**Product**
A benchtop pH meter with an electrode stand, sold as a set with a refillable combination electrode and a 250 ml beaker.

**Who and why**
Teaching, water and food laboratories measure many samples a day. Users want one hand free, a steady electrode and little bench space.

**Volume and cost**
- 3,000 sets a year
- Factory cost up to €160 a set, with tooling written off over five years

**Size and mass**
- Meter up to 260 mm deep with its sockets, and 90 mm high
- Set up to 300 mm wide and 2.2 kg

**Measuring**
- Shows 0.001 pH
- Samples from -5 to 100 °C, from 100 ml upwards

**Stand**
- Moves with one hand, under 5 N, and stays where it is left, also with a second like probe
- Reaches 80 mm out and back, and swings through 80 degrees
- Lifts the tip 50 mm clear of the beaker's rim
- Keeps the electrode within 3 degrees of upright
- Keeps the tip off the beaker's floor
- Doesn't tip under 3 N down on the electrode at full reach

**Use and care**
- Keys work under 5 N and withstand splashes and wiping with 70% ethanol
- The electrode is refilled from a dropper with a 3 mm tip, and closed with a thumb

**Must fit**
- Electrode shaft 12 x 120 mm, head 16 mm
- Low-form beaker, 70 mm across and 95 mm high
- BNC electrode plug; temperature probe on two 4 mm plugs, 19.05 mm apart
- 9 V supply with a 5.5 x 2.1 mm barrel plug; USB-B

**Maker**
An instrument maker with its own assembly and glass workshop. Suppliers offer casting, machining, sheet metal, printing, plastics, rubber, electronics, springs and surface treatment.

---

**What the brief asks of the stand**

The tip must go from near the beaker's floor to 145 mm above the bench, 50 mm over a 95 mm rim. At full reach the stand sees 3 N down on the electrode. That load far out decides the base, and the 2.2 kg limit decides how it may be held down.

**Decisions**

1. **The meter holds down the stand.** A round foot beside a 190 mm case could be only 110 mm across. Full reach is 297 mm from the post, so 3 N needs 3 x (297 - 55) / 55 = 13.2 N, or 1.35 kg of foot. The rest of the set weighs 1.07 kg, which makes 2.4 kg: too heavy. I run one steel plate under the case instead, held by four M3 screws. It weighs 323 cm² x 3.04 mm x 7.85 g/cm³ = 0.77 kg. Aluminium would give only 0.27 kg, and here weight is useful.

2. **A toe under the arm.** It puts the front pad's centre 18 mm behind the datum at the case's front. Without the toe that pad could come no further forward than 88 mm. The beaker stands on the bench, ahead of the plate.

3. **Two parallelograms in series.** A rod with a sliding clamp gives height and swing, but needs a second slide for reach and a hand for each clamp. A single hinged bar would tilt the electrode by 69 degrees over this travel. Two parallelograms keep it upright and give height and reach in one movement.

4. **Bars of 170 mm, pivots 17 mm apart.** The flanges of arm and link stand 7 mm from their pivots, so they meet at acos(14/17) = 34.6 degrees and form the stops. The lift at full reach asks for bars of at least 152 mm; 170 mm leaves margin. Reach is 170 x sin 34.6° = 96 mm each way.

5. **Friction instead of a balance spring.** Three disc springs press the elbow together with 160 N. Each link rubs on two faces at a mean radius of 3.9 mm. With an assumed friction of 0.28 it holds 160 x 0.28 x 3.9 x 2 = 349 N mm. The weight is estimated at 158 N mm, or 213 with two probes. Half a turn of the M4 knob takes off 0.35 mm of spring travel and leaves 105 N, or 229 N mm. That is only 16 N mm over the load of two probes, so it isn't shown that the eased arm stays up; the measured friction must set how far the knob may be eased. A keyed stainless plate between the links stops one from dragging the other.

6. **A 16 degree face.** A top shell 236 mm long rises to 80 mm at the rear. At 20 degrees it would reach 96 mm, over the limit. The sockets are at the back, clear of the sample, and end 234 mm behind the datum.

7. **Keys under one film.** Separate keys leave gaps for liquid. A 0.26 mm PET overlay covers nine steel dome switches. A 1 mm spacer gives each a cell, with channels that let the air escape into the case.

8. **A glass electrode with a side port.** An ABS shaft would soften near 100 °C, and the glass bulb can't be fused to it. The soda-lime shaft has a 10 mm bore and holds a 5 mm inner tube. The tube keeps the bulb's buffer apart from the KCl solution. The 3.5 mm port takes the dropper and stays above the beaker's rim. An acetal slider moves 6 mm on a dovetail and brings a 5.6 mm silicone pad over the port, squeezed by about 0.3 mm. The squeeze also holds the slider in place.

9. **A guarded, floating input.** An 18-bit converter over 4.096 V steps by 15.6 µV; at 59.2 mV per pH that is 0.0003 pH. PTFE coax runs from the BNC into a tinned steel can on the board. The measuring side is isolated from supply and USB, so that an earthed computer can't load the cell.

10. **A leg beside the beaker.** The elbow sinks as the lower arm leans. Without a leg the tip could touch the beaker's floor beyond about 15° of reach, and at full reach the arm would let it 24 mm too low. A stop that follows the reach would add another linkage. A 4 mm stainless rod, pressed into a lug on the holder, ends 6 mm below the tip and lands on the bench first. That leaves 6 - 1.8 = 4.2 mm over the glass floor, of which 2.1° of play in pivots and swivel can take 2.0 mm. The leg stands on the side away from the meter, 12 mm clear of the spout. Close behind the beaker it would strike the glass, as the holder comes forward by up to 170 x (1 - cos 34.6°) = 30 mm while it rises.

**How the pieces are made**

- **Case:** ABS, injection moulded, with 2.5 mm walls. Thermoformed shells would need their screw bosses bonded on. The lower shell needs one slide for the socket holes.
- **Arms, links, cheeks and swivel:** PA6-GF30, with the bars' channels open to the core, and side slides for the cross holes in bars and swivel. One arm and one link are each used twice. That saves two moulds; at an assumed €9,000 each over 15,000 sets, €1.20 a set.
- **Holder:** PP, because its two seats must spring over the heads.
- **Base plate, brake plate and input can:** laser cut from stock sheet, with no blanking dies to write off.
- **Post:** turned stainless steel, matched to the swivel's tapered bore.
- **Leg:** stainless bar, cut to 127.5 mm, rounded at the foot and knurled at the top.
- **Knob:** phenolic, pressed over its bolt.
- **Overlay and window:** PET embossed hot; PC blanked with a steel rule.
- **Glass:** electrode tubes worked on the lathe and annealed; beaker blown in a mould.

**Bought parts**

Bulb, junction, display, switches, sockets, cable and plug, feet, springs, pins and screws.

**Order of assembly**

1. Fit inserts, feet, main board and sockets to the lower shell.
2. Bond keypad, bezel and window to the upper shell, screw in the display, plug in the leads and close the case.
3. Screw on the base plate; add post, swivel, wave washer and lock nut.
4. Stack the elbow on its axle and screw in the knob. Press the leg into the holder, pin the holder on, then pin the arm to the swivel.
5. Fuse inner tube, junction and bulb to the shaft, and anneal. Add the buffer by needle, then the lead, and seal it with resin, since a flame would now boil the buffer.
6. Add reference wire, sleeve, refill body and bung. Solder the cable, pour the potting, and fit slider and cap.
7. Seat the electrode, clip its cable to the arm and plug it in.

**Check against the brief**

| Target | Verdict |
|---|---|
| Meter 260 deep, 90 high | Met: 234 and 80 mm |
| Set 300 mm wide, 2.2 kg | Met: 287 mm, 1.85 kg |
| 0.001 pH | Step 0.0003 pH; noise and drift to be tested |
| -5 to 100 °C | To be tested on the sealed electrode |
| 100 ml sample | Met: about 84 ml covers the junction with the lower arm upright |
| Under 5 N, stays put | Worked: 3.7 N to raise two probes at the stops; friction to be tested |
| Reach 80 mm, swing 80° | Met: 96 mm each way, 90° |
| 50 mm over the rim | Met: 76 mm at full reach, 106 mm upright |
| Upright within 3° | Pivot play gives 1.6° and the swivel 0.5°; seat and moulding spread to be tested |
| Tip off the floor | Met: 6 mm clear with the lower arm upright, and at least 4.2 - 2.0 = 2.2 mm where the leg lands |
| No tipping at 3 N | Estimated to tip at about 5.4 N; to be tested |
| Keys under 5 N, splashes, 70% ethanol | About 3.8 N estimated; force, sealing and wiping with ethanol to be tested |
| Refill and close | The port takes the 3 mm tip; slider estimated at 2.5 to 4 N, to be tested |
| Must fit | Met: 12.2 mm guide and 16.2 mm seat for the electrode, 70 x 95 mm beaker, BNC, 4 mm sockets 19.05 mm apart. Barrel jack and USB-B have openings of 11 x 12 and 14 x 12 mm; their plugs are still to be tried |
| €160 | Not costed; shared arm and link moulds and laser-cut sheet serve it |

**Weak spot I accept**

- The estimated tipping load of about 5.4 N is only about 1.8 times the 3 N asked for. More margin costs plate weight.

**A seat too stiff for the stand**

- Seating the electrode may take anything from 7 to 22 N, because a small change in the jaw's grip changes it greatly; the first mouldings must settle it. On an unheld arm that could tip the stand, so the instructions tell the user to hold the holder in the other hand. That doesn't close the matter: the holder's jaws must be eased until seating stays below the tipping load, or the buyer must agree to two-handed seating; neither is settled yet.

design.py (build123d, millimetres) builds the pieces and their assembly, and ends with product, the parts list, where each made piece names the folder of its shop programs. Its other words: bodies: what moves as one, the first standing still; joins: how the copies of a body hold; joints: a tree, each at 0 in the pose drawn; after: joints that move first; stops: copies that meet at the end of a range; loops: pins that close a linkage; cables: drawn only; order: each copy with the way it comes from, and how far; show: about six seconds of the product at work; along: threaded on before the wire is fixed; beside: lies by the product; in_place: wound, tied or threaded where it sits; yearly: how many are made in a year; spec: the ratings, loads, sizes and flows of such a product; lead: screwed in along its way; harnesses: wires and cables with their ends, holds and runs, cut to length; fills: oil, gas, sand, potting or vacuum in a vessel, not drawn. Part 1 of 2:

FILE: design.py
"""Benchtop pH meter with a jointed electrode arm, a refillable glass electrode and a 250 ml beaker."""
from math import acos, cos, degrees, pi, radians, sin, tan

from build123d import *


WALL, DRAFT, PLAY = 2.5, 0.6, 0.2
BASE = (Align.CENTER, Align.CENTER, Align.MIN)
TOP = (Align.CENTER, Align.CENTER, Align.MAX)

# Upper shell and what it carries: x across, y up the slope, z out of the face
CASE_W, CASE_L, SKIRT, SKIRT_HEM, SKIRT_DRAFT, FRONT_R, REAR_R = 190, 236, 8.5, 1.8, 8, 12, 6
SLOPE, FACE_Y, FACE_Z = 16, -1, 15.3
PANEL_W, PANEL_FRONT, PANEL_SEAM, PANEL_REAR, PANEL_R = 178, 33, 137, 230.5, 3
SEAM_APEX, SEAM_R = 5, 1500
KEY_BOARD_T, SPACER_T, CEILING = 0.8, 1, 4.1
OVERLAY_T = 0.26  # the thinnest film that can be formed here
RECESS = KEY_BOARD_T + SPACER_T + OVERLAY_T
KEY_H, KEY_R, KEY_END_R, KEY_RISE, KEY_TRAVEL = 11, 1, 4, 0.5, 0.25
KEYS = {"mode": (-42, 83, 19), "cal": (-18, 83, 19), "sc": (6, 83, 19),  # x, y, width
        "sto": (-42, 68, 19), "rcl": (-18, 68, 19), "down": (41, 68, 17),
        "ok": (41, 83, 17), "up": (41, 98, 17), "power": (41, 120, 17)}
KEY_ENDS = {"mode": (-1, 0), "sto": (-1, 0), "sc": (1, 0), "up": (0, 1), "down": (0, -1)}  # the side that is rounded
KEY_NETS = ["ROW1", "ROW2", "ROW3", "COL1", "COL2", "COL3"]
KEY_PLACES = [key[:2] for key in KEYS.values()]
VENT_W, VENT_D, VENT_AT = 3, 2.1, (10, 62)  # channels join the keys' cells to a hole into the case
TAIL_X, TAIL_Y, TAIL_SLOT = 14, 46, (18, 28)
VIEW_Y, VIEW, WINDOW, WINDOW_R, WINDOW_T = 187, (77, 58), (136, 76), 4, 1
TAB_Y, TAB = 201, (2, 11)
DISPLAY_GLASS, DISPLAY_CARD, DISPLAY_SCREWS, DISPLAY_DEPTH = (86, 66), (104, 72), (96, 62), 12
DISPLAY_SOCKET, DISPLAY_SOCKET_H = (-35, 22), 6
CASE_SCREWS = [(x, y) for y in (50, 180) for x in (-65, 65)]
BOSS_D, BOSS_DEPTH, PILOT_D, RIB_T, RIB_DEPTH = 6, 15, 2.3, 1.4, 6.5

# Base plate under the case
PAD_D, PAD_T, PLATE_T = 10, 0.8, 3.04
PLATE_TOP = PAD_T + PLATE_T
PLATE_W, PLATE_NOSE, PLATE_FRONT = 100, 12, 40
WING_X, WING_FRONT, PLATE_REAR, TOE_X, TOE_FRONT, TOE_R = -78, 78, 170, (103, 173), 8, 12  # weight and reach against tipping
ARM_X, POST_Y = 142, 108.5
PLATE_SCREWS = [(x, y) for y in (65, 135) for x in (-36, 36)]
PLATE_HOLE, PLATE_SINK = 3.4, 6.8
SPRUE_Y, SPRUE_HOLE = 116.5, 12  # room for the lower shell's gate mark
PADS = [(TOE_X[1] - PAD_D, y) for y in (TOE_FRONT + PAD_D, POST_Y, PLATE_REAR - PAD_D)]
SWING, LUG_D, LUG_R, LUG_PLAY, STUD_D, STUD_L = 45, 6, 16, 0.5, 5, 40

# Lower shell and what it carries
TUB_W, TUB_FRONT, TUB_REAR, TUB_R, TUB_H, TUB_DRAFT = 162, 14, 219, 6, 80, 1.5
FLOOR_Z = PLATE_TOP + WALL
FOOT_D, FOOT_H = 9.5, 4.5
FEET = [(x, y) for y in (25, 208) for x in (-68, 68)]
WELL_W, WELL_WALL, INSERT_D, INSERT_L = 10, 2, 4, 5
BOARD, BOARD_T, BOARD_Y, BOARD_Z, BOARD_SCREWS = (112, 64), 1.6, 184, 14, (102, 52)
JACK_X, USB_X, PORTS = -38, -19, {"jack": (11, 12), "usb": (14, 12)}  # barrel jack 5.5 x 2.1 and USB-B
SHIELD_AT, SHIELD, SHIELD_H, SHIELD_T, SHIELD_NOTCH = (34, -6), (26, 32), 6, 0.3, 1.1
SHIELD_GAP, SHIELD_FOOT, SHIELD_FEET = 0.5, 1.6, 16  # the walls stand clear of the tracks, on four feet
INPUT_AT, INPUT_H, INPUT_HOLE = (4, -8), 8.1, 11  # the input's SMA socket stands inside the can, under a window
SOCKET_Z, BNC_X, BANANA_X, BANANA_PITCH = 42, 40, -8, 19.05
BNC_BARREL, BNC_BORE, BNC_MOUTH, BNC_THREAD, BNC_TAIL = 9.6, 8.3, 14, 12.7, 18  # BNC, IEC 61169-8, fitted from inside with its lead on
BNC_STUD_D, BNC_STUD_Z, BNC_FLAT, BNC_TURN, PLUG_END = 1.9, 10, 5.6, 90, 42
BANANA_THREAD, BANANA_TAIL = 8, 23

# Arm: two parallelograms of equal bars
BAR_L, BAR_W, BAR_R, FLANGE, PIVOTS, DROOP = 170, 19, 5, 7, 17, 25
FOLD = degrees(acos(2 * FLANGE / PIVOTS))  # the flanges of arm and link meet at this angle
FORK, EAR_R, PIN_D, PIN_EYE, PIN_L, WRIST_PIN_L = 19.6, 5.5, 3, 3.1, 26, 40
BOLT_D, BOLT_L, BOLT_AF, LAP_L, FRICTION_D, FRICTION_T = 4, 20, 7, 30, 10, 0.8
SPRINGS_D, SPRINGS_L, WASHER_T = 12, 1.65, 0.5  # three disc springs in series, 2.4 free: 160 N, and 105 N with the knob eased half a turn
BRAKE_T, BRAKE_TAB, PEG_D, PEG_R = 0.76, 7.5, 4, 15.5  # a plate between the links, kept from turning by the left cheek's peg
CLIP_Y, CLIP_WINDOW, CLIP_L, CLIP_W, CLIP_T, CLIP_GAP, CLIP_H, CABLE_D = 33, (13.5, 22), 9, 4, 1.8, 2.5, 2.9, 2.8
CHEEK_EDGE, DISC_D, DISC_T, DISC_OFF = 23.5, 20, 1.5, 3
AXLE_D, AXLE_EYE, AXLE_L, AXLE_THREAD, AXLE_HEAD_D, AXLE_HEAD_T = 5, 5.1, 25, 15, 10, 0.8  # the sleeve nut that the links turn on
KNOB_D, KNOB_H, KNOB_DOME, HUB_D, HUB_L, LOBES, BOLT_SUNK, BOLT_PITCH = 20, 10, 2.5, 8, 3, 6, 5.5, 0.7
SWIVEL_GAP, SWIVEL_FOOT, SWIVEL_BORE, NECK_BORE, CUP_Z, CUP_TOP, SHOULDER_H = 0.5, 42, 12, 8, 23.5, 40, 48.5
POST_D, NECK_D, POST_BORE, POST_CHAMFER, WAVE_T = SWIVEL_BORE - PLAY, NECK_BORE - PLAY, 5.2, 0.3, 1
POST_STEP = SWIVEL_GAP + CUP_Z
POST_H, POST_FOOT = POST_STEP + WALL + WAVE_T, POST_D + 0.5
HOLDER_W, HOLDER_H, HOLDER_FRONT, HOLDER_BLOCK, HOLDER_WALL, HOLDER_REAR, DECK_H, COVE_R = 43, 39, -7.5, 10, 14, 28.5, 22, 2.5
SEAT_X, SEAT_D, SEAT_MOUTH, JAW_R, JAW_TIP, FUNNEL, FUNNEL_H = 9.5, 16.2, 13, 10.9, 19.6, 1.4, 2.2
WRIST_Y, WRIST_Z = 22.5, 14.5
LEG_D, LEG_X, LEG_Y, LEG_END, LEG_TOP = 4, 46, 15.6, -110, 17.5  # ends 6 below the tip, and lands on the bench beside the beaker
WRIST_PIN_END = HOLDER_W / 2 - PLAY  # the pins are pressed flush, so that their knurls sit in the holder's right wall
LEDGE_Z, GUIDE_D, GUIDE_T, GUIDE_Y = 16, 12.55, 1.2, 2.6  # four ribs carry the head and guide the shaft: electrode 12 hole, 12.2 at the sole
BEAD_R = 7.83  # three of them run on as beads, between which the head springs the outer jaw open by 0.25

# Electrode: z = 0 under the head; profiles are (r, z) or (r, z, corner radius)
SHAFT_D, SHAFT_L, SHAFT_IN, SHAFT_END, SHAFT_WALL = 12, 120, 8, -111.5, 1  # electrode 12 x 120
SHAFT_OUTER = [(4.8, SHAFT_END), (SHAFT_D / 2, -108.5, 3), (SHAFT_D / 2, SHAFT_IN)]
SHAFT_INNER = [(3.7, SHAFT_END), (SHAFT_D / 2 - SHAFT_WALL, -108.3, 2), (SHAFT_D / 2 - SHAFT_WALL, SHAFT_IN)]
TUBE_D, TUBE_WALL, TUBE_END, TUBE_TOP, WIRE_D, WIRE_TOP, LEAD_END = 5, 0.7, -109.3, 23, 0.5, 31, -117
TUBE_R, TUBE_BORE_R, FLARE_R = TUBE_D / 2, TUBE_D / 2 - TUBE_WALL, 4.8  # the flare passes the shaft's bore with 0.4 of play and seats in its neck
PINCH_Z, PINCH_R, PINCH_BORE, PINCH_L = -40, 1.7, 1, 5  # a waist in the inner tube, well under the electrolyte's level, in which the lead-through is potted
TUBE_OUTER = [(FLARE_R - 0.2, TUBE_END), (FLARE_R, TUBE_END + 0.5), (FLARE_R, -106.6, 1.2), (TUBE_R, -104.8, 1),
              (TUBE_R, PINCH_Z - 6, 4), (PINCH_R, PINCH_Z - 2, 4), (PINCH_R, PINCH_Z + 2, 4), (TUBE_R, PINCH_Z + 6, 4), (TUBE_R, TUBE_TOP)]
TUBE_INNER = [(3.9, TUBE_END), (FLARE_R - TUBE_WALL, -107, 0.7), (TUBE_BORE_R, -105.2, 1.7),
              (TUBE_BORE_R, PINCH_Z - 6, 4), (PINCH_BORE / 2, PINCH_Z - PINCH_L / 2), (PINCH_BORE / 2, PINCH_Z + PINCH_L / 2),
              (TUBE_BORE_R, PINCH_Z + 6, 4), (TUBE_BORE_R, TUBE_TOP)]
LEAD_TOP, RESIN_TOP, SCREEN_END = PINCH_Z - 7, PINCH_Z + 4.5, PINCH_Z + 6
SCREEN_D, SCREEN_BORE, SCREEN_TOP = 3.4, 3, 42  # a tube carries the cable's screen over the joint and down the dry part of the inner tube
LINER_D, LINER_BORE, LINER_END, LINER_L = 2.8, 0.8, PINCH_Z + 5, 63
SLEEVE_D, SLEEVE_BORE, SLEEVE_END, SLEEVE_L = 6.8, 5.4, -102.6, 99  # drops over the tube, and is shut in between the coil and the refill channel
LOOP_R, LOOP_Z, LOOP_TURNS, LOOP_PITCH, LOOP_LEAD, WIRE_BEND = 3, -102.9, 2, 0.7, 1.7, 1
REFERENCE_AT = (LOOP_LEAD + WIRE_BEND, LOOP_R)
JUNCTION_D, JUNCTION_L, JUNCTION_Z = 1, 1.5, -101.5
BULB_TIP, BULB_WALL = 2.8, 0.3
HEAD_D, HEAD_H, BODY_H, COLLAR_H, CAP_TOP_D = 16, 50, 24.5, 4, 8
SPIGOT_D, SPIGOT_H, CHAMBER_D, DIAPHRAGM_Z, WELL_Z, WELL_D, POTTING_TOP, GLUE = 13, 3, 9.2, 17, 18.5, 10.6, 27, 0.2
BUNG_T, BUNG_SQUEEZE = 2, 0.15  # rubber that shuts the well's floor round tube and wire before the resin is poured
CAP_R, CAP_BORE = HEAD_D / 2 - PLAY, (SPIGOT_D + GLUE) / 2
CAP_HOLE, FERRULE_D, FERRULE_L = 3.1, 4.2, 3  # a ferrule on the folded-back braid leads the cable's pull into the screen
CAP_INSIDE = [(CAP_HOLE / 2, HEAD_H), (CAP_HOLE / 2, HEAD_H - WALL), (3, HEAD_H - WALL, 0.8), (CAP_BORE - 0.1, 34, 40), (CAP_BORE, BODY_H)]
LIP_R, LIP_T, LIP_END, LIP_RAIL, KEEL_W = 4.7, 1, -3, 2.85, 5.6
TRACK_R, TRACK_SIDE, TRACK_FACE, RAIL_TOP, RAIL_EDGE, RAIL_ROOT, RAIL_SLOPE = 7.2, 5.1, 7.9, 4.6, 1, 2.6, 0.4
PORT_D, PORT_Z, STROKE = 3.5, 13.5, 6
PORT_FLOOR, PORT_SLOT = 5, 1.4  # a dropper stops on the port's floor, short of the glass; a slot passes liquid and air
SLIDER_W, SLIDER_H, SLIDER_EDGE, SLIDER_CROWN, NOTCH_W = 11.6, BODY_H - COLLAR_H - STROKE, 9.7, 11.1, 4
SEAL_D, SEAL_PAD, SEAL_WAIST, SEAL_STEPS = 6.2, 5.6, 4.2, (7.5, 8.9, 10.2, 11.6)  # pad's face, waist from and to, crown

# Beaker: low form, 250 ml
BEAKER_D, BEAKER_H, BEAKER_WALL, BEAKER_HEEL, FLARE, FLARE_H = 70, 95, 1.8, 9, 3.8, 6
BEAKER_OUTER = [(0, 0), (BEAKER_D / 2, 0, BEAKER_HEEL), (BEAKER_D / 2, BEAKER_H - FLARE_H, 7), (BEAKER_D / 2 + FLARE, BEAKER_H)]
BEAKER_R = BEAKER_D / 2 - BEAKER_WALL
BEAKER_INNER = [(0, BEAKER_WALL), (BEAKER_R, BEAKER_WALL, BEAKER_HEEL - BEAKER_WALL), (BEAKER_R, 89.5, 9), (36.7, BEAKER_H)]
SPOUT_R, SPOUT_Z, SPOUT_LEAN, SPOUT_DROOP, SPOUT_TURN = 7, 60, 40, 40, -20
MARKS, MARK_FROM, MARK_ARC, MARK_W, MARK_DEPTH = (50, 100, 150, 200), 80, 32, 0.8, 0.15

# Where the groups stand
FLIP, ACROSS = Rot(180, 0, 0), Plane.YZ.location
FACE = Location((0, FACE_Y, FACE_Z), (SLOPE, 0, 0))
REAR = Location((0, TUB_REAR + (SOCKET_Z - PLATE_TOP) * tan(radians(TUB_DRAFT)), SOCKET_Z), (-90 - TUB_DRAFT, 0, 0))
BNC = REAR * Pos(BNC_X, 0)
BANANAS = [REAR * Pos(BANANA_X + k * BANANA_PITCH, 0) for k in (0, 1)]
MAIN = Pos(0, BOARD_Y, BOARD_Z)
DISPLAY = FACE * Pos(0, VIEW_Y, -DISPLAY_DEPTH)
POST = Pos(ARM_X, POST_Y, PLATE_TOP)
SHOULDER = POST * Pos(0, -PIVOTS / 2, SWIVEL_GAP + SHOULDER_H)
ELBOW = SHOULDER * Pos(0, 0, BAR_L)
WRIST = ELBOW * Pos(0, -BAR_L * cos(radians(DROOP)), -BAR_L * sin(radians(DROOP)))
BEHIND, ABOVE = Pos(0, PIVOTS, 0), Pos(0, 0, PIVOTS)
LOWER_ARM = SHOULDER * BEHIND * Rot(-90, 0, 180)
UPPER_ARM = ELBOW * ABOVE * Rot(DROOP, 0, 180)
CLAMP = ELBOW * ACROSS
KNOB = CLAMP * Pos(0, 0, FORK / 2 + WALL + SPRINGS_L + WASHER_T)
DIAGONAL = Rot(0, 0, 45)
HOLDER = WRIST * Pos(0, -WRIST_Y, -WRIST_Z)
PROBE = HOLDER * Pos(-SEAT_X, 0, LEDGE_Z)
BEAKER = Pos(PROBE.position.X, PROBE.position.Y) * Rot(0, 0, SPOUT_TURN)


def rounded(corners):
    """A face through corners (x, y) or (x, y, radius)."""
    with BuildSketch() as face:
        Polygon(*[corner[:2] for corner in corners], align=None)
        for x, y, radius in (corner for corner in corners if len(corner) == 3):
            fillet(face.vertices().sort_by_distance((x, y, 0))[0], radius)
    return face.sketch


def both_sides(corners):
    """The right half of an outline, and its mirror image."""
    return [*corners, *[(-x, *rest) for x, *rest in reversed(corners) if x]]


def turned(corners):
    """A profile revolved about z."""
    with BuildPart() as body:
        with BuildSketch(Plane.XZ):
            add(rounded(corners))
        revolve(axis=Axis.Z)
    return body.part


def drafted(plan, amount, angle=DRAFT):
    """A level sketch, extruded up or down; its walls lean in by the angle as they rise."""
    with BuildPart() as body:
        extrude(plan, amount=amount)
        draft(body.faces().filter_by(Plane.XY, reverse=True), Plane(plan.face().center()), angle)
    return body.part


def four(pitch):
    return [(x * pitch[0] / 2, y * pitch[1] / 2) for y in (-1, 1) for x in (-1, 1)]


def at(frame, x=0, y=0, z=0):
    return list((frame * Pos(x, y, z)).position)


def way(frame, x=0, y=0, z=0):
    return list((frame * Pos(x, y, z)).position - frame.position)


KEYPAD_OUTLINE = both_sides([(PANEL_W / 2, PANEL_FRONT, PANEL_R), (PANEL_W / 2, PANEL_SEAM, 0.5), (0, PANEL_SEAM + SEAM_APEX, SEAM_R)])
WINDOW_OUTLINE = both_sides([(WINDOW[0] / 2, y * WINDOW[1] / 2, WINDOW_R) for y in (-1, 1)])


# Meter

def shell_body(inset, depth):
    """The upper shell's drafted block, inset from its skirt, up to a depth under its face."""
    with BuildPart() as body:
        with BuildSketch(Plane.XY.offset(-SKIRT)):
            add(rounded(both_sides([(CASE_W / 2 - inset, inset, FRONT_R - inset), (CASE_W / 2 - inset, CASE_L - inset, REAR_R - inset)])))
        extrude(amount=SKIRT_HEM, taper=DRAFT)  # an upright hem for the gate
        extrude(body.faces().sort_by(Axis.Z)[-1], amount=SKIRT - SKIRT_HEM - depth, taper=SKIRT_DRAFT)
    return body.part


def rim_outline(inset):
    """The inside of the lower shell's rim, as the upper shell's rib meets it."""
    corners = []
    for y, out, depth in ((TUB_FRONT + WALL + inset, -1, CEILING), (TUB_REAR - WALL - inset, 1, RIB_DEPTH)):
        along = (y - FACE_Y - depth * sin(radians(SLOPE))) / cos(radians(SLOPE))
        spread = (at(FACE, 0, along, -RIB_DEPTH)[2] - PLATE_TOP) * tan(radians(TUB_DRAFT))
        corners.append((TUB_W / 2 - WALL - inset + spread, along + out * spread, TUB_R - inset))
    return rounded(both_sides(corners))


def make_upper_shell():
    bosses = [(*place, BOSS_DEPTH) for place in CASE_SCREWS] + [(x, VIEW_Y + y, DISPLAY_DEPTH) for x, y in four(DISPLAY_SCREWS)]
    with BuildPart() as shell:
        add(shell_body(0, 0))
        fillet(shell.edges().group_by(Axis.Z)[-1], 1.5)
        with BuildPart(mode=Mode.SUBTRACT):  # the room, with a locating rib and a floor under the recess
            add(shell_body(WALL, WALL))
            with BuildSketch(Plane.XY.offset(-WALL)):
                add(rim_outline(PLAY))
                add(rim_outline(PLAY + RIB_T), mode=Mode.SUBTRACT)
            extrude(amount=WALL - RIB_DEPTH, taper=1, mode=Mode.SUBTRACT)
            with BuildSketch(Plane.XY.offset(-WALL)):  # the land that the lower shell's rim bears on
                add(rim_outline(-RIB_T))
                add(rim_outline(PLAY + RIB_T / 2), mode=Mode.SUBTRACT)
            extrude(amount=WALL - CEILING, mode=Mode.SUBTRACT)
            with Locations((0, PANEL_FRONT - WALL + CASE_L / 2)):
                Box(CASE_W, CASE_L, CEILING, align=TOP, mode=Mode.SUBTRACT)
        with BuildSketch():  # recess for keypad and bezel, and the pry notch
            with Locations((0, (PANEL_FRONT + PANEL_REAR) / 2)):
                RectangleRounded(PANEL_W + 2 * PLAY, PANEL_REAR - PANEL_FRONT + 2 * PLAY, PANEL_R + PLAY)
            with Locations((CASE_W / 2, TAB_Y)):
                Rectangle(CASE_W - PANEL_W, TAB[1] + 1)
        extrude(amount=-RECESS, mode=Mode.SUBTRACT)
        with BuildSketch():  # openings for the display and the keypad's tail
            with Locations((0, VIEW_Y)):
                RectangleRounded(DISPLAY_GLASS[0] + 1, DISPLAY_GLASS[1] + 1, 1)
            with Locations((TAIL_X, TAIL_Y + TAIL_SLOT[1] / 3)):
                RectangleRounded(*TAIL_SLOT, 2)
        extrude(amount=-CEILING, mode=Mode.SUBTRACT)
        for x, y, depth in bosses:
            with Locations((x, y, -depth)):
                Cone(BOSS_D / 2, BOSS_D / 2 + 0.15, depth - CEILING, align=BASE)
                Cone(PILOT_D / 2, PILOT_D / 2 - 0.12, depth - CEILING + 0.7, align=BASE, mode=Mode.SUBTRACT)
    return shell.part


def tub_body(inset):
    """The lower shell's drafted wedge, inset from walls and floor."""
    with BuildPart() as body:
        side = inset * (1 - tan(radians(TUB_DRAFT)))
        floor = rounded(both_sides([(TUB_W / 2 - side, y, TUB_R - side) for y in (TUB_FRONT + side, TUB_REAR - side)]))
        add(drafted(Pos(0, 0, PLATE_TOP + inset) * floor, TUB_H, -TUB_DRAFT))
        fillet(body.edges().group_by(Axis.Z)[0], 1.5)
        split(bisect_by=Plane(FACE).offset(-CEILING), keep=Keep.BOTTOM)
    return body.part


def wells(grow):
    """Upright screw wells, long enough for a driver that stands square to the face."""
    with BuildPart() as body:
        for place in CASE_SCREWS:
            x, y, z = at(FACE, *place, -BOSS_DEPTH - WALL)
            lean = (z - PLATE_TOP) * tan(radians(SLOPE))
            with BuildSketch(Plane.XY.offset(PLATE_TOP)):
                with Locations((x, y + lean / 2)):
                    SlotCenterToCenter(lean, WELL_W + 2 * grow * WELL_WALL, rotation=90)
            extrude(amount=z + WELL_W, taper=1)
        split(bisect_by=Plane(FACE).offset(-BOSS_DEPTH - (1 - grow) * WALL), keep=Keep.BOTTOM)
    return body.part


def make_lower_shell():
    with BuildPart() as shell:
        add(tub_body(0))
        add(tub_body(WALL), mode=Mode.SUBTRACT)
        add(wells(1))
        add(wells(0), mode=Mode.SUBTRACT)
        with BuildSketch(*[Plane(at(FACE, *place, -BOSS_DEPTH - WALL / 2)) for place in CASE_SCREWS]):
            SlotOverall(4, 3.2, rotation=90)
        extrude(amount=WALL, both=True, mode=Mode.SUBTRACT)
        with Locations(*[(x, BOARD_Y + y, BOARD_Z) for x, y in four(BOARD_SCREWS)]):
            Cone(BOSS_D / 2 + 0.15, BOSS_D / 2, BOARD_Z - FLOOR_Z, align=TOP)
            Cylinder(PILOT_D / 2, BOARD_Z - FLOOR_Z + 0.5, align=TOP, mode=Mode.SUBTRACT)
        with Locations(*[(*place, PLATE_TOP) for place in PLATE_SCREWS]):
            Cone(INSERT_D + 0.2, INSERT_D, INSERT_L + 3.5, align=BASE)
            Cylinder(INSERT_D / 2, INSERT_L + 1.5, align=BASE, mode=Mode.SUBTRACT)
        with Locations(*FEET):
            Cylinder(FOOT_D / 2 + PLAY, FOOT_H, align=BASE, mode=Mode.SUBTRACT)
        with BuildSketch(Plane.XZ.offset(WALL + 1 - TUB_REAR)):  # socket cut-outs
            for x, (width, height) in zip((JACK_X, USB_X), PORTS.values()):
                with Locations((x, BOARD_Z + BOARD_T + height / 2 - PLAY)):
                    RectangleRounded(width, height, 0.5)
            with Locations((BNC_X, SOCKET_Z)):
                Circle((BNC_THREAD + PLAY) / 2)
                with Locations((0, BNC_FLAT + PLAY + 1)):  # a flat keeps the socket from turning
                    Rectangle(BNC_THREAD, 2, mode=Mode.SUBTRACT)
            with Locations(*[(place.position.X, SOCKET_Z) for place in BANANAS]):
                Circle((BANANA_THREAD + PLAY) / 2)
        extrude(amount=-3 * WALL, mode=Mode.SUBTRACT)
    return shell.part


def make_bezel():
    with BuildPart() as bezel:
        with BuildSketch():
            add(rounded(both_sides([(0, PANEL_SEAM + PLAY + SEAM_APEX, SEAM_R), (PANEL_W / 2, PANEL_SEAM + PLAY, 0.5), (PANEL_W / 2, PANEL_REAR, PANEL_R)])))
            with Locations((PANEL_W / 2, TAB_Y)):
                RectangleRounded(*TAB, 0.5)
            with Locations((0, VIEW_Y)):
                RectangleRounded(*VIEW, 0.5, mode=Mode.SUBTRACT)
        extrude(amount=-RECESS)
        with BuildSketch(Plane((0, VIEW_Y, 0))):
            RectangleRounded(WINDOW[0] + 2 * PLAY, WINDOW[1] + 2 * PLAY, WINDOW_R + PLAY)
        extrude(amount=-WINDOW_T, mode=Mode.SUBTRACT)
    return bezel.part


def make_window():
    with BuildPart() as window:
        extrude(rounded(WINDOW_OUTLINE), amount=WINDOW_T)
    return window.part


def make_key_board():
    with BuildPart() as board:
        extrude(rounded(KEYPAD_OUTLINE), amount=KEY_BOARD_T)
        with Locations(VENT_AT):
            Hole(VENT_D / 2)
    return board.part


def key_cells():
    """A cell under each key, a channel along the middle row, and one to it from each other cell and from the vent."""
    (left, row, _), (right, _, _) = KEYS["mode"], KEYS["ok"]
    with BuildSketch() as cells:
        for x, y, width in KEYS.values():
            with Locations((x, y)):
                Rectangle(width + 2 * KEY_RISE, KEY_H + 2 * KEY_RISE)
        with Locations(((left + right) / 2, row)):
            Rectangle(right - left, VENT_W)
        for x, y in (*KEY_PLACES, VENT_AT):
            with Locations((x, (y + row) / 2)):
                Rectangle(VENT_W, abs(y - row) + VENT_W)
    return cells.sketch


def make_key_spacer():
    with BuildPart() as spacer:
        with BuildSketch() as flat:
            add(rounded(KEYPAD_OUTLINE))
            add(key_cells(), mode=Mode.SUBTRACT)
            fillet(flat.face().inner_wires()[0].vertices(), KEY_R)
        extrude(amount=SPACER_T)
    return spacer.part


def pillows(z):
    """The raised keys, standing on z."""
    with BuildPart() as keys:
        with BuildSketch(Plane.XY.offset(z)):
            for name, (x, y, width) in KEYS.items():
                end = KEY_ENDS.get(name, (0, 0))
                add(rounded([(x + u * (width / 2 + KEY_RISE), y + v * (KEY_H / 2 + KEY_RISE), KEY_END_R if u == end[0] or v == end[1] else KEY_R)
                             for u, v in ((1, -1), (1, 1), (-1, 1), (-1, -1))]))
        extrude(amount=KEY_RISE, taper=45)
    return keys.part


def make_overlay():
    with BuildPart() as overlay:
        extrude(rounded(KEYPAD_OUTLINE), amount=OVERLAY_T)
        add(pillows(OVERLAY_T))
        add(pillows(0), mode=Mode.SUBTRACT)
    return overlay.part


def make_key_switch():
    with BuildPart() as switch:
        Box(5.2, 5.2, 0.55, align=BASE)
        with Locations((0, 0, 0.4 - KEY_TRAVEL)):
            Cylinder(2.1, 1, align=BASE, mode=Mode.SUBTRACT)
    return switch.part


def make_key_dome():  # its stem stands against the overlay
    return turned([(0, 0.4), (2.05, 0.4), (2.05, 0.55), (1, 0.8), (1, SPACER_T + KEY_RISE, 0.1), (0, SPACER_T + KEY_RISE)])


def make_display():
    with BuildPart() as display:
        Box(*DISPLAY_CARD, BOARD_T, align=TOP)
        with Locations(*four(DISPLAY_SCREWS)):
            Hole(1.6)
        Box(*DISPLAY_GLASS, DISPLAY_DEPTH - RECESS - PLAY, align=BASE)
        with Locations((*DISPLAY_SOCKET, -BOARD_T)):  # JST PH, 4 pins
            Box(10, 4.5, DISPLAY_SOCKET_H, align=TOP)
    return display.part


def make_main_board():
    with BuildPart() as board:
        with BuildSketch():
            RectangleRounded(*BOARD, 2)
            with Locations(*four(BOARD_SCREWS)):
                Circle(1.6, mode=Mode.SUBTRACT)
        extrude(amount=BOARD_T)
    return board.part


def make_input_shield():
    with BuildPart() as shield:
        for plane, span, width in ((Plane.XZ, *SHIELD), (Plane.YZ, *SHIELD[::-1])):
            with BuildSketch(plane):
                add(rounded(both_sides([(span / 2, 0), (span / 2, SHIELD_H, 2 * SHIELD_T)])))
                add(rounded(both_sides([(span / 2 - SHIELD_T, 0), (span / 2 - SHIELD_T, SHIELD_H - SHIELD_T, SHIELD_T)])), mode=Mode.SUBTRACT)
            extrude(amount=width / 2 - SHIELD_NOTCH, both=True)
        with BuildSketch():
            Rectangle(*SHIELD)
            with GridLocations(0, SHIELD_FEET, 1, 2):
                Rectangle(SHIELD[0], SHIELD_FOOT, mode=Mode.SUBTRACT)
        extrude(amount=SHIELD_GAP, mode=Mode.SUBTRACT)
        with BuildSketch(Plane((*INPUT_AT, 0))):
            RectangleRounded(INPUT_HOLE, INPUT_HOLE, INPUT_HOLE / 4)
        extrude(amount=SHIELD_H, mode=Mode.SUBTRACT)
    return shield.part


def make_bnc_socket():
    with BuildPart() as socket:
        add(turned([(0, -BNC_TAIL), (1.6, -BNC_TAIL), (1.6, -10), (4, -10), (4, -WALL - 2), (8.7, -WALL - 2), (8.7, -WALL), (BNC_THREAD / 2, -WALL),
                    (BNC_THREAD / 2, 4), (BNC_BARREL / 2, 4), (BNC_BARREL / 2, BNC_MOUTH), (BNC_BORE / 2, BNC_MOUTH), (BNC_BORE / 2, 6), (0, 6)]))
        with Locations((0, 0, BNC_STUD_Z)), PolarLocations(BNC_BARREL / 2 + 0.2, 2):
            Cylinder(BNC_STUD_D / 2, 1.2, rotation=(0, 90, 0))
        with Locations((0, -BNC_FLAT - 1, -WALL)):
            Box(BNC_THREAD, 2, BNC_MOUTH, align=BASE, mode=Mode.SUBTRACT)
    return socket.part


def make_bnc_plug():
    nose = BNC_BORE / 2 - 0.03
    return turned([(0, 7), (nose, 7), (nose, BNC_MOUTH), (BNC_BARREL / 2, BNC_MOUTH), (BNC_BARREL / 2, 21), (5.5, 21), (5.5, 24), (3.8, 25), (2.5, PLUG_END), (0, PLUG_END)])


def make_bnc_sleeve():
    slot = BNC_STUD_D + 0.05
    with BuildPart() as sleeve:
        with Locations((0, 0, 6)):
            add(make_ring(BNC_BARREL + 0.1, 14, 15))
        for side in (0, 180):  # two bayonet slots
            with BuildSketch(Plane.XZ.rotated((0, 0, side - BNC_TURN))):
                with Locations((6, BNC_STUD_Z)):
                    Rectangle(4, slot)
            revolve(axis=Axis.Z, revolution_arc=BNC_TURN, mode=Mode.SUBTRACT)
            for angle, length in ((side, slot), (side - BNC_TURN, BNC_STUD_Z)):
                with Locations(Rot(0, 0, angle) * Pos(6, 0, BNC_STUD_Z + slot / 2)):
                    Box(4, slot, length, align=TOP, mode=Mode.SUBTRACT)
    return sleeve.part


def make_banana_socket():  # 4 mm socket, 20 deep
    return turned([(0, -BANANA_TAIL), (1, -BANANA_TAIL), (1, -19), (3, -19), (3, -10), (BANANA_THREAD / 2, -10), (BANANA_THREAD / 2, 0),
                   (5.5, 0), (5.5, 2, 0.5), (2.5, 2), (2, 1.5), (2, -18), (0, -18)])


def make_foot():
    return turned([(0, 0), (FOOT_D / 2, 0, FOOT_H - PLAY), (FOOT_D / 2, FOOT_H), (0, FOOT_H)])


# Stand

def plate_outline():
    side, (inner, outer) = PLATE_W / 2, TOE_X
    wing = [(side, WING_FRONT), (inner, WING_FRONT), (inner, TOE_FRONT), (outer, TOE_FRONT), (outer, PLATE_REAR),
            (WING_X, PLATE_REAR), (WING_X, WING_FRONT), (-side, WING_FRONT)]
    with BuildSketch() as flat:
        add(rounded([(0, PLATE_NOSE, 90), (side, PLATE_FRONT, 6), *[(*corner, TOE_R) for corner in wing], (-side, PLATE_FRONT, 6)]))
        with Locations((0, SPRUE_Y)):
            RectangleRounded(SPRUE_HOLE, SPRUE_HOLE, 4, mode=Mode.SUBTRACT)
        with BuildLine(mode=Mode.PRIVATE):
            half = SWING - degrees((LUG_PLAY - PLAY / 2) / LUG_R)
            track = CenterArc((ARM_X, POST_Y), LUG_R, 90 - half, 2 * half)
        SlotArc(track, LUG_D + 2 * LUG_PLAY, mode=Mode.SUBTRACT)  # its ends stop the swivel
    return flat.sketch


def make_base_plate():
    with BuildPart() as plate:
        extrude(plate_outline(), amount=PLATE_T)
        with Locations((ARM_X, POST_Y)):
            Hole(STUD_D / 2)
        with Locations(*[Pos(*place) * FLIP for place in PLATE_SCREWS]):
            CounterSinkHole(PLATE_HOLE / 2, PLATE_SINK / 2, counter_sink_angle=90)
    return plate.part


def make_post():
    with BuildPart() as post:
        Cone(POST_FOOT / 2, POST_D / 2, POST_STEP, align=BASE)
        chamfer(post.edges().sort_by(Axis.Z)[-1], POST_CHAMFER)
        Cylinder(NECK_D / 2, POST_H, align=BASE)
        chamfer(post.edges().sort_by(Axis.Z)[-1], POST_CHAMFER)
        Hole(POST_BORE / 2)
    return post.part


def swivel_fork():
    with BuildSketch(Plane.XY.offset(CUP_TOP)) as gap:
        Rectangle(FORK, SWIVEL_FOOT)
    return drafted(gap.sketch, PIVOTS, -DRAFT)


def make_swivel():
    half, column = PIVOTS / 2 + EAR_R, SWIVEL_BORE / 2 + 3
    with BuildPart() as swivel:
        with BuildSketch(Plane.YZ):
            add(rounded(both_sides([(half, CUP_Z, 3), (half, SHOULDER_H + EAR_R, EAR_R)])))
        extrude(amount=FORK / 2 + WALL, both=True, taper=DRAFT)
        add(turned([(0, 0), (SWIVEL_FOOT / 2, 0), (SWIVEL_FOOT / 2, WALL, 1), (column, WALL + 1, 3), (column, CUP_Z + 1), (0, CUP_Z + 1)]))
        with BuildSketch(Plane.XY.offset(CUP_Z + WALL), mode=Mode.PRIVATE) as cup:
            RectangleRounded(FORK - 2 * PLAY, 2 * (half - WALL), 1)
        add(drafted(cup.sketch, CUP_TOP - CUP_Z - WALL, -DRAFT), mode=Mode.SUBTRACT)
        add(swivel_fork(), mode=Mode.SUBTRACT)
        Cone((POST_FOOT + PLAY) / 2, SWIVEL_BORE / 2, CUP_Z, align=BASE, mode=Mode.SUBTRACT)
        Hole(NECK_BORE / 2)
        with Locations((0, LUG_R)):
            Cylinder(LUG_D / 2, WALL, align=TOP)
        with Locations(Pos(0, 0, SHOULDER_H) * ACROSS), GridLocations(PIVOTS, 0, 2, 1):
            Hole(PIN_D / 2)
    return swivel.part


def bar(channel):
    """A bar along y with its web on top; the channel is cored from below."""
    with BuildPart() as body:
        with BuildSketch(Plane.YZ):
            with Locations((BAR_L / 2, 0)):
                add(rounded(both_sides([(BAR_L / 2 + BAR_R, -FLANGE, FLANGE), (BAR_L / 2 + BAR_R, BAR_R, BAR_R - PLAY)])))
        extrude(amount=BAR_W / 2, both=True)
        fillet(body.edges().filter_by(Plane.YZ), 0.6)
        with BuildPart(mode=Mode.SUBTRACT) as room:
            with BuildSketch(Plane.XY.offset(-FLANGE)):
                add(rounded([(*corner, 1.2) for corner in channel]))
            extrude(amount=FLANGE + BAR_R - WALL, taper=1)
            fillet(room.edges().group_by(Axis.Z)[-1], 0.8)
        with Locations(Pos(0, BAR_L) * ACROSS):
            Hole(PIN_EYE / 2)
    return body.part


def make_arm():
    inner, root, under = BAR_W / 2 - WALL, CLIP_WINDOW[0] / 2, BAR_R + CLIP_H
    barb, tip = root - CLIP_GAP, root - CLIP_L
    with BuildPart() as arm:
        add(bar(both_sides([(inner, BAR_R - 1), (inner, BAR_L - BAR_R + 1)])))
        with Locations(ACROSS):
            Hole(PIN_EYE / 2)
        with Locations((0, CLIP_Y)):
            Box(*CLIP_WINDOW, BAR_R, align=BASE, mode=Mode.SUBTRACT)
        with BuildSketch(Plane.XZ.offset(-CLIP_Y)):  # cable hook over the window
            add(rounded([(root, BAR_R), (root + CLIP_T, BAR_R), (root + CLIP_T - PLAY, under + CLIP_T, 2), (tip, under + CLIP_T, 0.8), (tip, under),
                         (barb - 3, under), (barb - 1, BAR_R + 1), (barb, BAR_R + 1), (barb, under, 1), (root, under, 1)]))
        extrude(amount=CLIP_W / 2, both=True)
    return arm.part


def make_link():
    inner, lap, end = BAR_W / 2 - WALL, BRAKE_T / 2, BAR_L - BAR_R + 1
    with BuildPart() as link:
        add(bar([(lap + WALL, BAR_R), (inner, BAR_R), (inner, end), (-inner, end), (-inner, LAP_L + WALL), (lap + WALL, LAP_L + WALL)]))
        with Locations((lap - BAR_W / 2, 0)):  # half lap: the two links share the axle
            Box(BAR_W, 2 * LAP_L, 2 * FLANGE, mode=Mode.SUBTRACT)
        with Locations(ACROSS * Pos(0, 0, FORK / 2 - FRICTION_T)):
            Cylinder(BAR_R + 0.5, FRICTION_T, align=BASE, mode=Mode.SUBTRACT)
            Hole(AXLE_EYE / 2)
    return link.part


def cheek_plate(bore):
    near, far = DISC_OFF - DISC_D / 2 - 0.5, CHEEK_EDGE
    with BuildPart() as cheek:
        with BuildSketch():
            add(rounded([(near, near, DISC_D / 2 + 0.5), (far, near, EAR_R), (far, far, PIVOTS), (near, far, EAR_R)]))
            Circle(bore / 2, mode=Mode.SUBTRACT)
            with Locations((PIVOTS, 0), (0, PIVOTS)):
                Circle(PIN_D / 2, mode=Mode.SUBTRACT)
        extrude(amount=WALL)
    return cheek.part


def make_right_cheek():
    return cheek_plate(AXLE_EYE)


def make_left_cheek():
    with BuildPart() as cheek:
        add(cheek_plate(AXLE_D))
        with Locations((DISC_OFF, DISC_OFF)):
            Cone(DISC_D / 2 - 0.5, DISC_D / 2, DISC_T, align=TOP)
        Hole(AXLE_D / 2)
        with Locations(DIAGONAL * Pos(PEG_R, 0, WALL)):
            Cone(PEG_D / 2 + 0.1, PEG_D / 2 - 0.03, FORK / 2 + 2, align=BASE)
    return cheek.part


def brake_outline():
    with BuildSketch() as flat:
        Circle(FRICTION_D / 2)
        with Locations((PEG_R / 2, 0)):
            SlotCenterToCenter(PEG_R, BRAKE_TAB)
        fillet(flat.vertices().filter_by_position(Axis.X, 0, FRICTION_D / 2), 2)
        Circle(AXLE_EYE / 2, mode=Mode.SUBTRACT)
        with Locations((PEG_R, 0)):
            Circle((PEG_D + PLAY) / 2, mode=Mode.SUBTRACT)
    return flat.sketch


def make_brake_plate():
    with BuildPart() as plate:
        extrude(brake_outline(), amount=BRAKE_T)
    return plate.part


def make_knob():
    with BuildPart() as knob:
        add(turned([(0, 0), (HUB_D / 2, 0), (HUB_D / 2 + 0.1, HUB_L, 0.5), (KNOB_D / 2, HUB_L), (KNOB_D / 2 - 0.2, KNOB_H - KNOB_DOME, 1.5),
                    (KNOB_D / 4, KNOB_H, 15), (0, KNOB_H)]))
        with Locations((0, 0, HUB_L)), PolarLocations(KNOB_D / 2 + 2, LOBES):
            Cone(3.8, 4, KNOB_H - HUB_L, align=BASE, mode=Mode.SUBTRACT)
        with Locations((0, 0, BOLT_SUNK)):
            add(make_clamp_bolt(), mode=Mode.SUBTRACT)
    return knob.part


def seat():
    """The right seat's room: open to the front, with a groove down its back and a funnel that turns the head's nose into the mouth."""
    mouth, guides = SEAT_MOUTH / 2, four((SEAT_MOUTH, 2 * GUIDE_Y))
    with BuildSketch() as bore:
        Circle(SEAT_D / 2)
        with Locations((0, SEAT_D / 2 - 1)):
            RegularPolygon(1.5, 4)
        add(rounded(both_sides([(mouth + 1.5, HOLDER_FRONT - 1), (mouth, HOLDER_FRONT + 1, 2), (mouth, 0)])))
    with BuildPart() as room:
        for ribs, clear, height in ((guides[:3], BEAD_R, DECK_H - LEDGE_Z), (guides, GUIDE_D / 2, -LEDGE_Z)):
            with BuildSketch(Plane.XY.offset(LEDGE_Z), mode=Mode.PRIVATE) as plan:
                add(bore.sketch)
                with Locations(*ribs):
                    Rectangle(mouth, GUIDE_T, mode=Mode.SUBTRACT)
                Circle(clear)
            add(drafted(plan.sketch, height, -DRAFT))
        with Locations((0, 0, DECK_H)):
            Cone(BEAD_R - 2 * PLAY, SEAT_D / 2 + 0.9, FUNNEL_H, align=TOP)
        with Locations((0, 0, LEDGE_Z)):
            Cone(GUIDE_D / 2 - PLAY, GUIDE_D / 2 + 0.5, FUNNEL_H, align=TOP)
        with BuildSketch(Plane.XZ):
            add(rounded(both_sides([(mouth, DECK_H - FUNNEL_H), (mouth + FUNNEL, DECK_H)])))
        extrude(amount=-HOLDER_FRONT)
    return room.part


def make_holder():
    half, slot_front = HOLDER_W / 2, HOLDER_WALL + WALL
    with BuildPart() as holder:
        with BuildSketch(mode=Mode.PRIVATE) as deck:  # two round clips in front of the block
            SlotCenterToCenter(2 * SEAT_X, 2 * JAW_R)
            split(bisect_by=Plane.XZ.offset(-HOLDER_FRONT), keep=Keep.BOTTOM)
            add(rounded(both_sides([(JAW_TIP, HOLDER_FRONT, 1.2), (JAW_TIP, 0)])))
            add(rounded(both_sides([(half, HOLDER_BLOCK, 1.2), (half, HOLDER_REAR, 2.5)])))
            for corner, radius in (((JAW_TIP, -4), 4), ((SEAT_X + 4, HOLDER_BLOCK), 0.9)):
                fillet([deck.vertices().sort_by_distance((*place, 0))[0] for place in both_sides([corner])], radius)
        add(drafted(deck.sketch, DECK_H))
        fillet(holder.edges().group_by(Axis.Z)[-1], 0.7)
        with BuildPart() as block:
            add(drafted(rounded(both_sides([(half, HOLDER_BLOCK + 1.2), (half, HOLDER_REAR, 2.5)])), HOLDER_H))
            fillet(block.edges().group_by(Axis.Z)[-1], 1)
            with BuildSketch(Plane.YZ):  # a round shoulder, and a cove down to the deck
                add(rounded([(0, DECK_H), (HOLDER_WALL, DECK_H, COVE_R), (HOLDER_WALL + PLAY, HOLDER_H, 4), (HOLDER_REAR, HOLDER_H), (0, 2 * HOLDER_H)]))
            extrude(amount=half, both=True, mode=Mode.SUBTRACT)
        with BuildPart() as lug:  # carries the leg; cored from below
            near, far = LEG_Y - LEG_D, LEG_Y + LEG_D
            add(drafted(rounded([(half - 2, near), (LEG_X + LEG_D, near, 3), (LEG_X + LEG_D, far, 3), (half - 2, far)]), LEG_TOP + WALL))
            fillet(lug.edges().group_by(Axis.Z)[-1], 0.7)
            core = [(x, LEG_Y + y * LEG_D / 2, 0.8) for x, y in ((half + 0.5, -1), (LEG_X - LEG_D, -1), (LEG_X - LEG_D, 1), (half + 0.5, 1))]
            add(drafted(rounded(core), LEG_TOP), mode=Mode.SUBTRACT)
            with Locations((LEG_X, LEG_Y)):
                Cylinder(LEG_D / 2 - 0.03, LEG_TOP, align=BASE, mode=Mode.SUBTRACT)  # a press fit
        right = Pos(SEAT_X, 0) * seat()
        add([right, right.mirror(Plane.YZ)], mode=Mode.SUBTRACT)
        fork = rounded(both_sides([(FORK / 2, slot_front, 0.5), (FORK / 2, HOLDER_REAR + 1)]))
        add(drafted(fork, HOLDER_H, -DRAFT), mode=Mode.SUBTRACT)
        with BuildSketch(mode=Mode.PRIVATE) as pocket:  # cored from below
            front, rear = HOLDER_BLOCK + 1.8, slot_front - 1.8
            add(rounded(both_sides([(0, HOLDER_WALL / 2, 1.5), (SEAT_X / 2, front, 4), (half - WALL, front, 0.8), (half - WALL, rear, 0.8)])))
        add(drafted(pocket.sketch, DECK_H - 2), mode=Mode.SUBTRACT)
        with BuildSketch(Plane((0, (slot_front + HOLDER_REAR - WALL) / 2, 0))):
            with GridLocations(half + FORK / 2, 0, 2, 1):
                RectangleRounded(half - FORK / 2 - 2 * WALL, HOLDER_REAR - WALL - slot_front, 1.2)
        extrude(amount=HOLDER_H - WALL, taper=DRAFT, mode=Mode.SUBTRACT)
        with Locations(*[Pos(0, WRIST_Y, WRIST_Z + z) * ACROSS for z in (0, PIVOTS)]):
            Hole(PIN_D / 2)
    return holder.part


def make_leg():
    return turned([(0, LEG_END), (LEG_D / 2, LEG_END, 1), (LEG_D / 2, LEG_TOP), (0, LEG_TOP)])


# Electrode

def make_glass_shaft():
    with BuildPart() as shaft:
        add(turned(SHAFT_OUTER + SHAFT_INNER[::-1]))
        with Locations(Pos(-SHAFT_D / 2, 0, JUNCTION_Z) * ACROSS):
            Cylinder(JUNCTION_D / 2, 2 * JUNCTION_L, mode=Mode.SUBTRACT)
    return shaft.part


def make_inner_tube():
    return turned(TUBE_OUTER + TUBE_INNER[::-1])


def make_membrane():
    rim = SHAFT_OUTER[0][0]
    return turned([(0, -SHAFT_L), (2.1, -SHAFT_L, BULB_TIP), (rim, SHAFT_END), (rim - 2 * BULB_WALL, SHAFT_END),
                   (1.9, BULB_WALL - SHAFT_L, BULB_TIP - BULB_WALL), (0, BULB_WALL - SHAFT_L)])


def make_sleeve():
    return make_ring(SLEEVE_BORE, SLEEVE_D, SLEEVE_L)


def make_inner_lead():
    return make_rod(WIRE_D, LEAD_TOP - LEAD_END)


def make_lead_potting():
    with BuildPart() as potting:
        add(turned([(WIRE_D / 2, TUBE_END), *TUBE_INNER, (WIRE_D / 2, TUBE_TOP)]))
        split(bisect_by=Plane.XY.offset(PINCH_Z - PINCH_L / 2))
        split(bisect_by=Plane.XY.offset(RESIN_TOP), keep=Keep.BOTTOM)
    return potting.part


def make_liner():
    return make_ring(LINER_BORE, LINER_D, LINER_L)


def make_screen_tube():
    return make_ring(SCREEN_BORE, SCREEN_D, SCREEN_TOP - SCREEN_END)


def make_reference_wire():
    x = REFERENCE_AT[0]
    knee = LOOP_Z + x * LOOP_PITCH / (2 * pi * LOOP_R)
    with BuildPart() as wire:
        with BuildLine():
            FilletPolyline((x, LOOP_R, WIRE_TOP), (x, LOOP_R, knee), (0, LOOP_R, LOOP_Z), radius=WIRE_BEND)
            coil = Helix(LOOP_PITCH, LOOP_TURNS * LOOP_PITCH, LOOP_R, lefthand=True, mode=Mode.PRIVATE)
            add(Plane((0, 0, LOOP_Z), x_dir=(0, 1, 0), z_dir=(0, 0, -1)) * coil)
        with BuildSketch(Plane((x, LOOP_R, WIRE_TOP))):
            Circle(WIRE_D / 2)
        sweep()
    return wire.part


def track(gap):
    """The head's front with its dovetail, grown by a gap, but not at the flanks, which the seal draws together."""
    flank = [(x, RAIL_EDGE - TRACK_FACE + (RAIL_TOP - x) * RAIL_SLOPE) for x in (RAIL_TOP + gap, RAIL_ROOT)]
    with BuildSketch() as plan:
        Circle(TRACK_R + gap)
        add(rounded(both_sides([(RAIL_TOP + gap, -TRACK_FACE - gap, 0.3 + gap), *flank])))
    return plan.sketch


def potting_well(top):
    with BuildSketch(Plane.XY.offset(WELL_Z)) as floor:
        Circle(WELL_D / 2)
    return drafted(floor.sketch, top - WELL_Z, -1)

def make_refill_body():
    with BuildPart() as body:
        with BuildSketch(Plane.XY.offset(COLLAR_H), mode=Mode.PRIVATE) as nose:  # its ledge stops the slider
            add(rounded(both_sides([(0, -SLIDER_EDGE - 0.5, 12), (SLIDER_W / 2, -TRACK_FACE, 0.8), (SLIDER_W / 2, 0)])))
        add(drafted(nose.sketch, -COLLAR_H, -0.7))
        with BuildSketch(Plane.XZ):  # tapered below, so that it finds the seat's mouth
            add(rounded(both_sides([(KEEL_W / 2, 0), (SLIDER_W / 2 + PLAY, COLLAR_H)])))
        extrude(amount=HEAD_D, mode=Mode.INTERSECT)
        Cone(HEAD_D / 2 - 0.05, HEAD_D / 2, COLLAR_H, align=BASE)
        with BuildSketch(Plane.XY.offset(COLLAR_H)):
            Circle(HEAD_D / 2)
            with Locations((0, -TRACK_SIDE - HEAD_D / 2)):
                Rectangle(HEAD_D, HEAD_D, mode=Mode.SUBTRACT)
            add(track(0))
        extrude(amount=BODY_H - COLLAR_H, taper=DRAFT)
        with Locations((0, 0, BODY_H)):
            Cone(SPIGOT_D / 2, SPIGOT_D / 2 - GLUE / 2, SPIGOT_H, align=BASE)
        Cone(SHAFT_D / 2 + 1.5 * GLUE, SHAFT_D / 2 + GLUE, SHAFT_IN, align=BASE, mode=Mode.SUBTRACT)
        Cone(CHAMBER_D / 2 + PLAY, CHAMBER_D / 2, DIAPHRAGM_Z, align=BASE, mode=Mode.SUBTRACT)
        add(potting_well(HEAD_H), mode=Mode.SUBTRACT)
        with BuildSketch(Plane.XY.offset(LIP_END), mode=Mode.PRIVATE) as lip:  # the arc-shaped channel from the port down into the shaft
            Circle(LIP_R)
            Circle(LIP_R - LIP_T, mode=Mode.SUBTRACT)
            with GridLocations(2 * LIP_RAIL + LIP_T, 0, 2, 1):  # its edges turn in toward the inner tube
                Rectangle(LIP_T, TUBE_D + PLAY)
            split(bisect_by=Plane.XZ.offset(LIP_T))
        add(drafted(lip.sketch, DIAPHRAGM_Z - LIP_END, -DRAFT))
        Hole(TUBE_D / 2 + GLUE)
        with Locations(REFERENCE_AT):
            Hole(WIRE_D)
        with BuildSketch(Plane.XZ.offset(PORT_FLOOR)), Locations((0, PORT_Z)):
            Circle(PORT_D / 2)
        with BuildSketch(Plane.XZ), Locations((0, PORT_Z)):
            SlotOverall(PORT_D - PLAY, PORT_SLOT, rotation=90)
        extrude(amount=HEAD_D, mode=Mode.SUBTRACT)
        with BuildSketch(Plane.XZ.offset(TRACK_R + PLAY)):  # flutes between the rails
            with Locations((0, COLLAR_H + STROKE / 2)), GridLocations(3.8, 0, 2, 1):
                Rectangle(1.4, STROKE)
        extrude(amount=1, mode=Mode.SUBTRACT)
    return body.part


def slider_groove():
    """The room for the dovetail, and for the seal's pad."""
    with BuildPart() as groove:
        with Locations((0, 0, BODY_H - SLIDER_H)):
            add(drafted(track(PLAY), SLIDER_H))
            add(drafted(rounded(both_sides([(SEAL_D / 2, -SEAL_STEPS[1] - 0.1), (SEAL_D / 2, 0)])), SLIDER_H - 1.5))
    return groove.part


def make_slider():
    foot = BODY_H - SLIDER_H
    with BuildPart() as slider:
        with BuildSketch(Plane.XY.offset(foot)):
            add(rounded(both_sides([(0, -SLIDER_CROWN - 0.8, 14), (SLIDER_W / 2, -SLIDER_EDGE, 1.2), (SLIDER_W / 2, -TRACK_SIDE - PLAY)])))
        extrude(amount=SLIDER_H, taper=DRAFT)
        with BuildSketch(Plane.YZ):  # crowned for the thumb
            add(rounded([(0, foot), (-SLIDER_EDGE, foot), (-SLIDER_CROWN - 2, PORT_Z + STROKE, 7), (-SLIDER_EDGE, BODY_H), (0, BODY_H)]))
        extrude(amount=SLIDER_W, both=True, mode=Mode.INTERSECT)
        add(slider_groove(), mode=Mode.SUBTRACT)
        with BuildSketch(Plane.XZ):
            with Locations((0, foot)):
                SlotCenterToCenter(2 * (PORT_Z - foot), NOTCH_W, rotation=90)
        extrude(amount=HEAD_D, mode=Mode.SUBTRACT)
        with Locations(Pos(0, 0, PORT_Z + STROKE) * Rot(90, 0, 0)):
            Hole(SEAL_WAIST / 2)
            with Locations((0, 0, SEAL_STEPS[2])):
                Cylinder(SEAL_D / 2, WALL, align=BASE, mode=Mode.SUBTRACT)
    return slider.part


def make_port_seal():
    face, inner, outer, crown = SEAL_STEPS
    return turned([(0, face), (SEAL_PAD / 2, face, 0.3), (SEAL_PAD / 2, inner), (SEAL_WAIST / 2, inner), (SEAL_WAIST / 2, outer), (SEAL_D / 2, outer),
                   (SEAL_D / 2, crown - 0.7), (SEAL_D / 4, crown, 6), (0, crown)])


def make_bung():
    bore, rim, lead_in = TUBE_R - BUNG_SQUEEZE, WELL_D / 2 + BUNG_SQUEEZE, 0.4
    with BuildPart() as bung:
        add(turned([(bore + lead_in, 0), (rim - lead_in, 0), (rim, BUNG_T / 2), (rim, BUNG_T), (bore, BUNG_T), (bore, BUNG_T / 2)]))
        with Locations(REFERENCE_AT):
            Hole((WIRE_D - BUNG_SQUEEZE) / 2)
    return bung.part


def make_potting():
    with BuildPart() as potting:
        add(potting_well(POTTING_TOP))
        split(bisect_by=Plane.XY.offset(WELL_Z + BUNG_T))
        Cylinder(TUBE_R, TUBE_TOP, align=BASE, mode=Mode.SUBTRACT)
        for place, d in (((0, 0), SCREEN_D), (REFERENCE_AT, WIRE_D)):
            with Locations((*place, POTTING_TOP)):
                Hole(d / 2)
    return potting.part


def make_head_cap():
    return turned([(CAP_R, BODY_H), (CAP_R - PLAY, 35, 60), (CAP_TOP_D / 2, HEAD_H, 1.5), *CAP_INSIDE])


def spout(radius):
    with BuildPart() as lip:
        with Locations(Pos(BEAKER_D / 8, 0, SPOUT_Z) * Rot(0, SPOUT_LEAN, 0)):
            Cylinder(radius, BEAKER_D, align=BASE)
    return lip.part
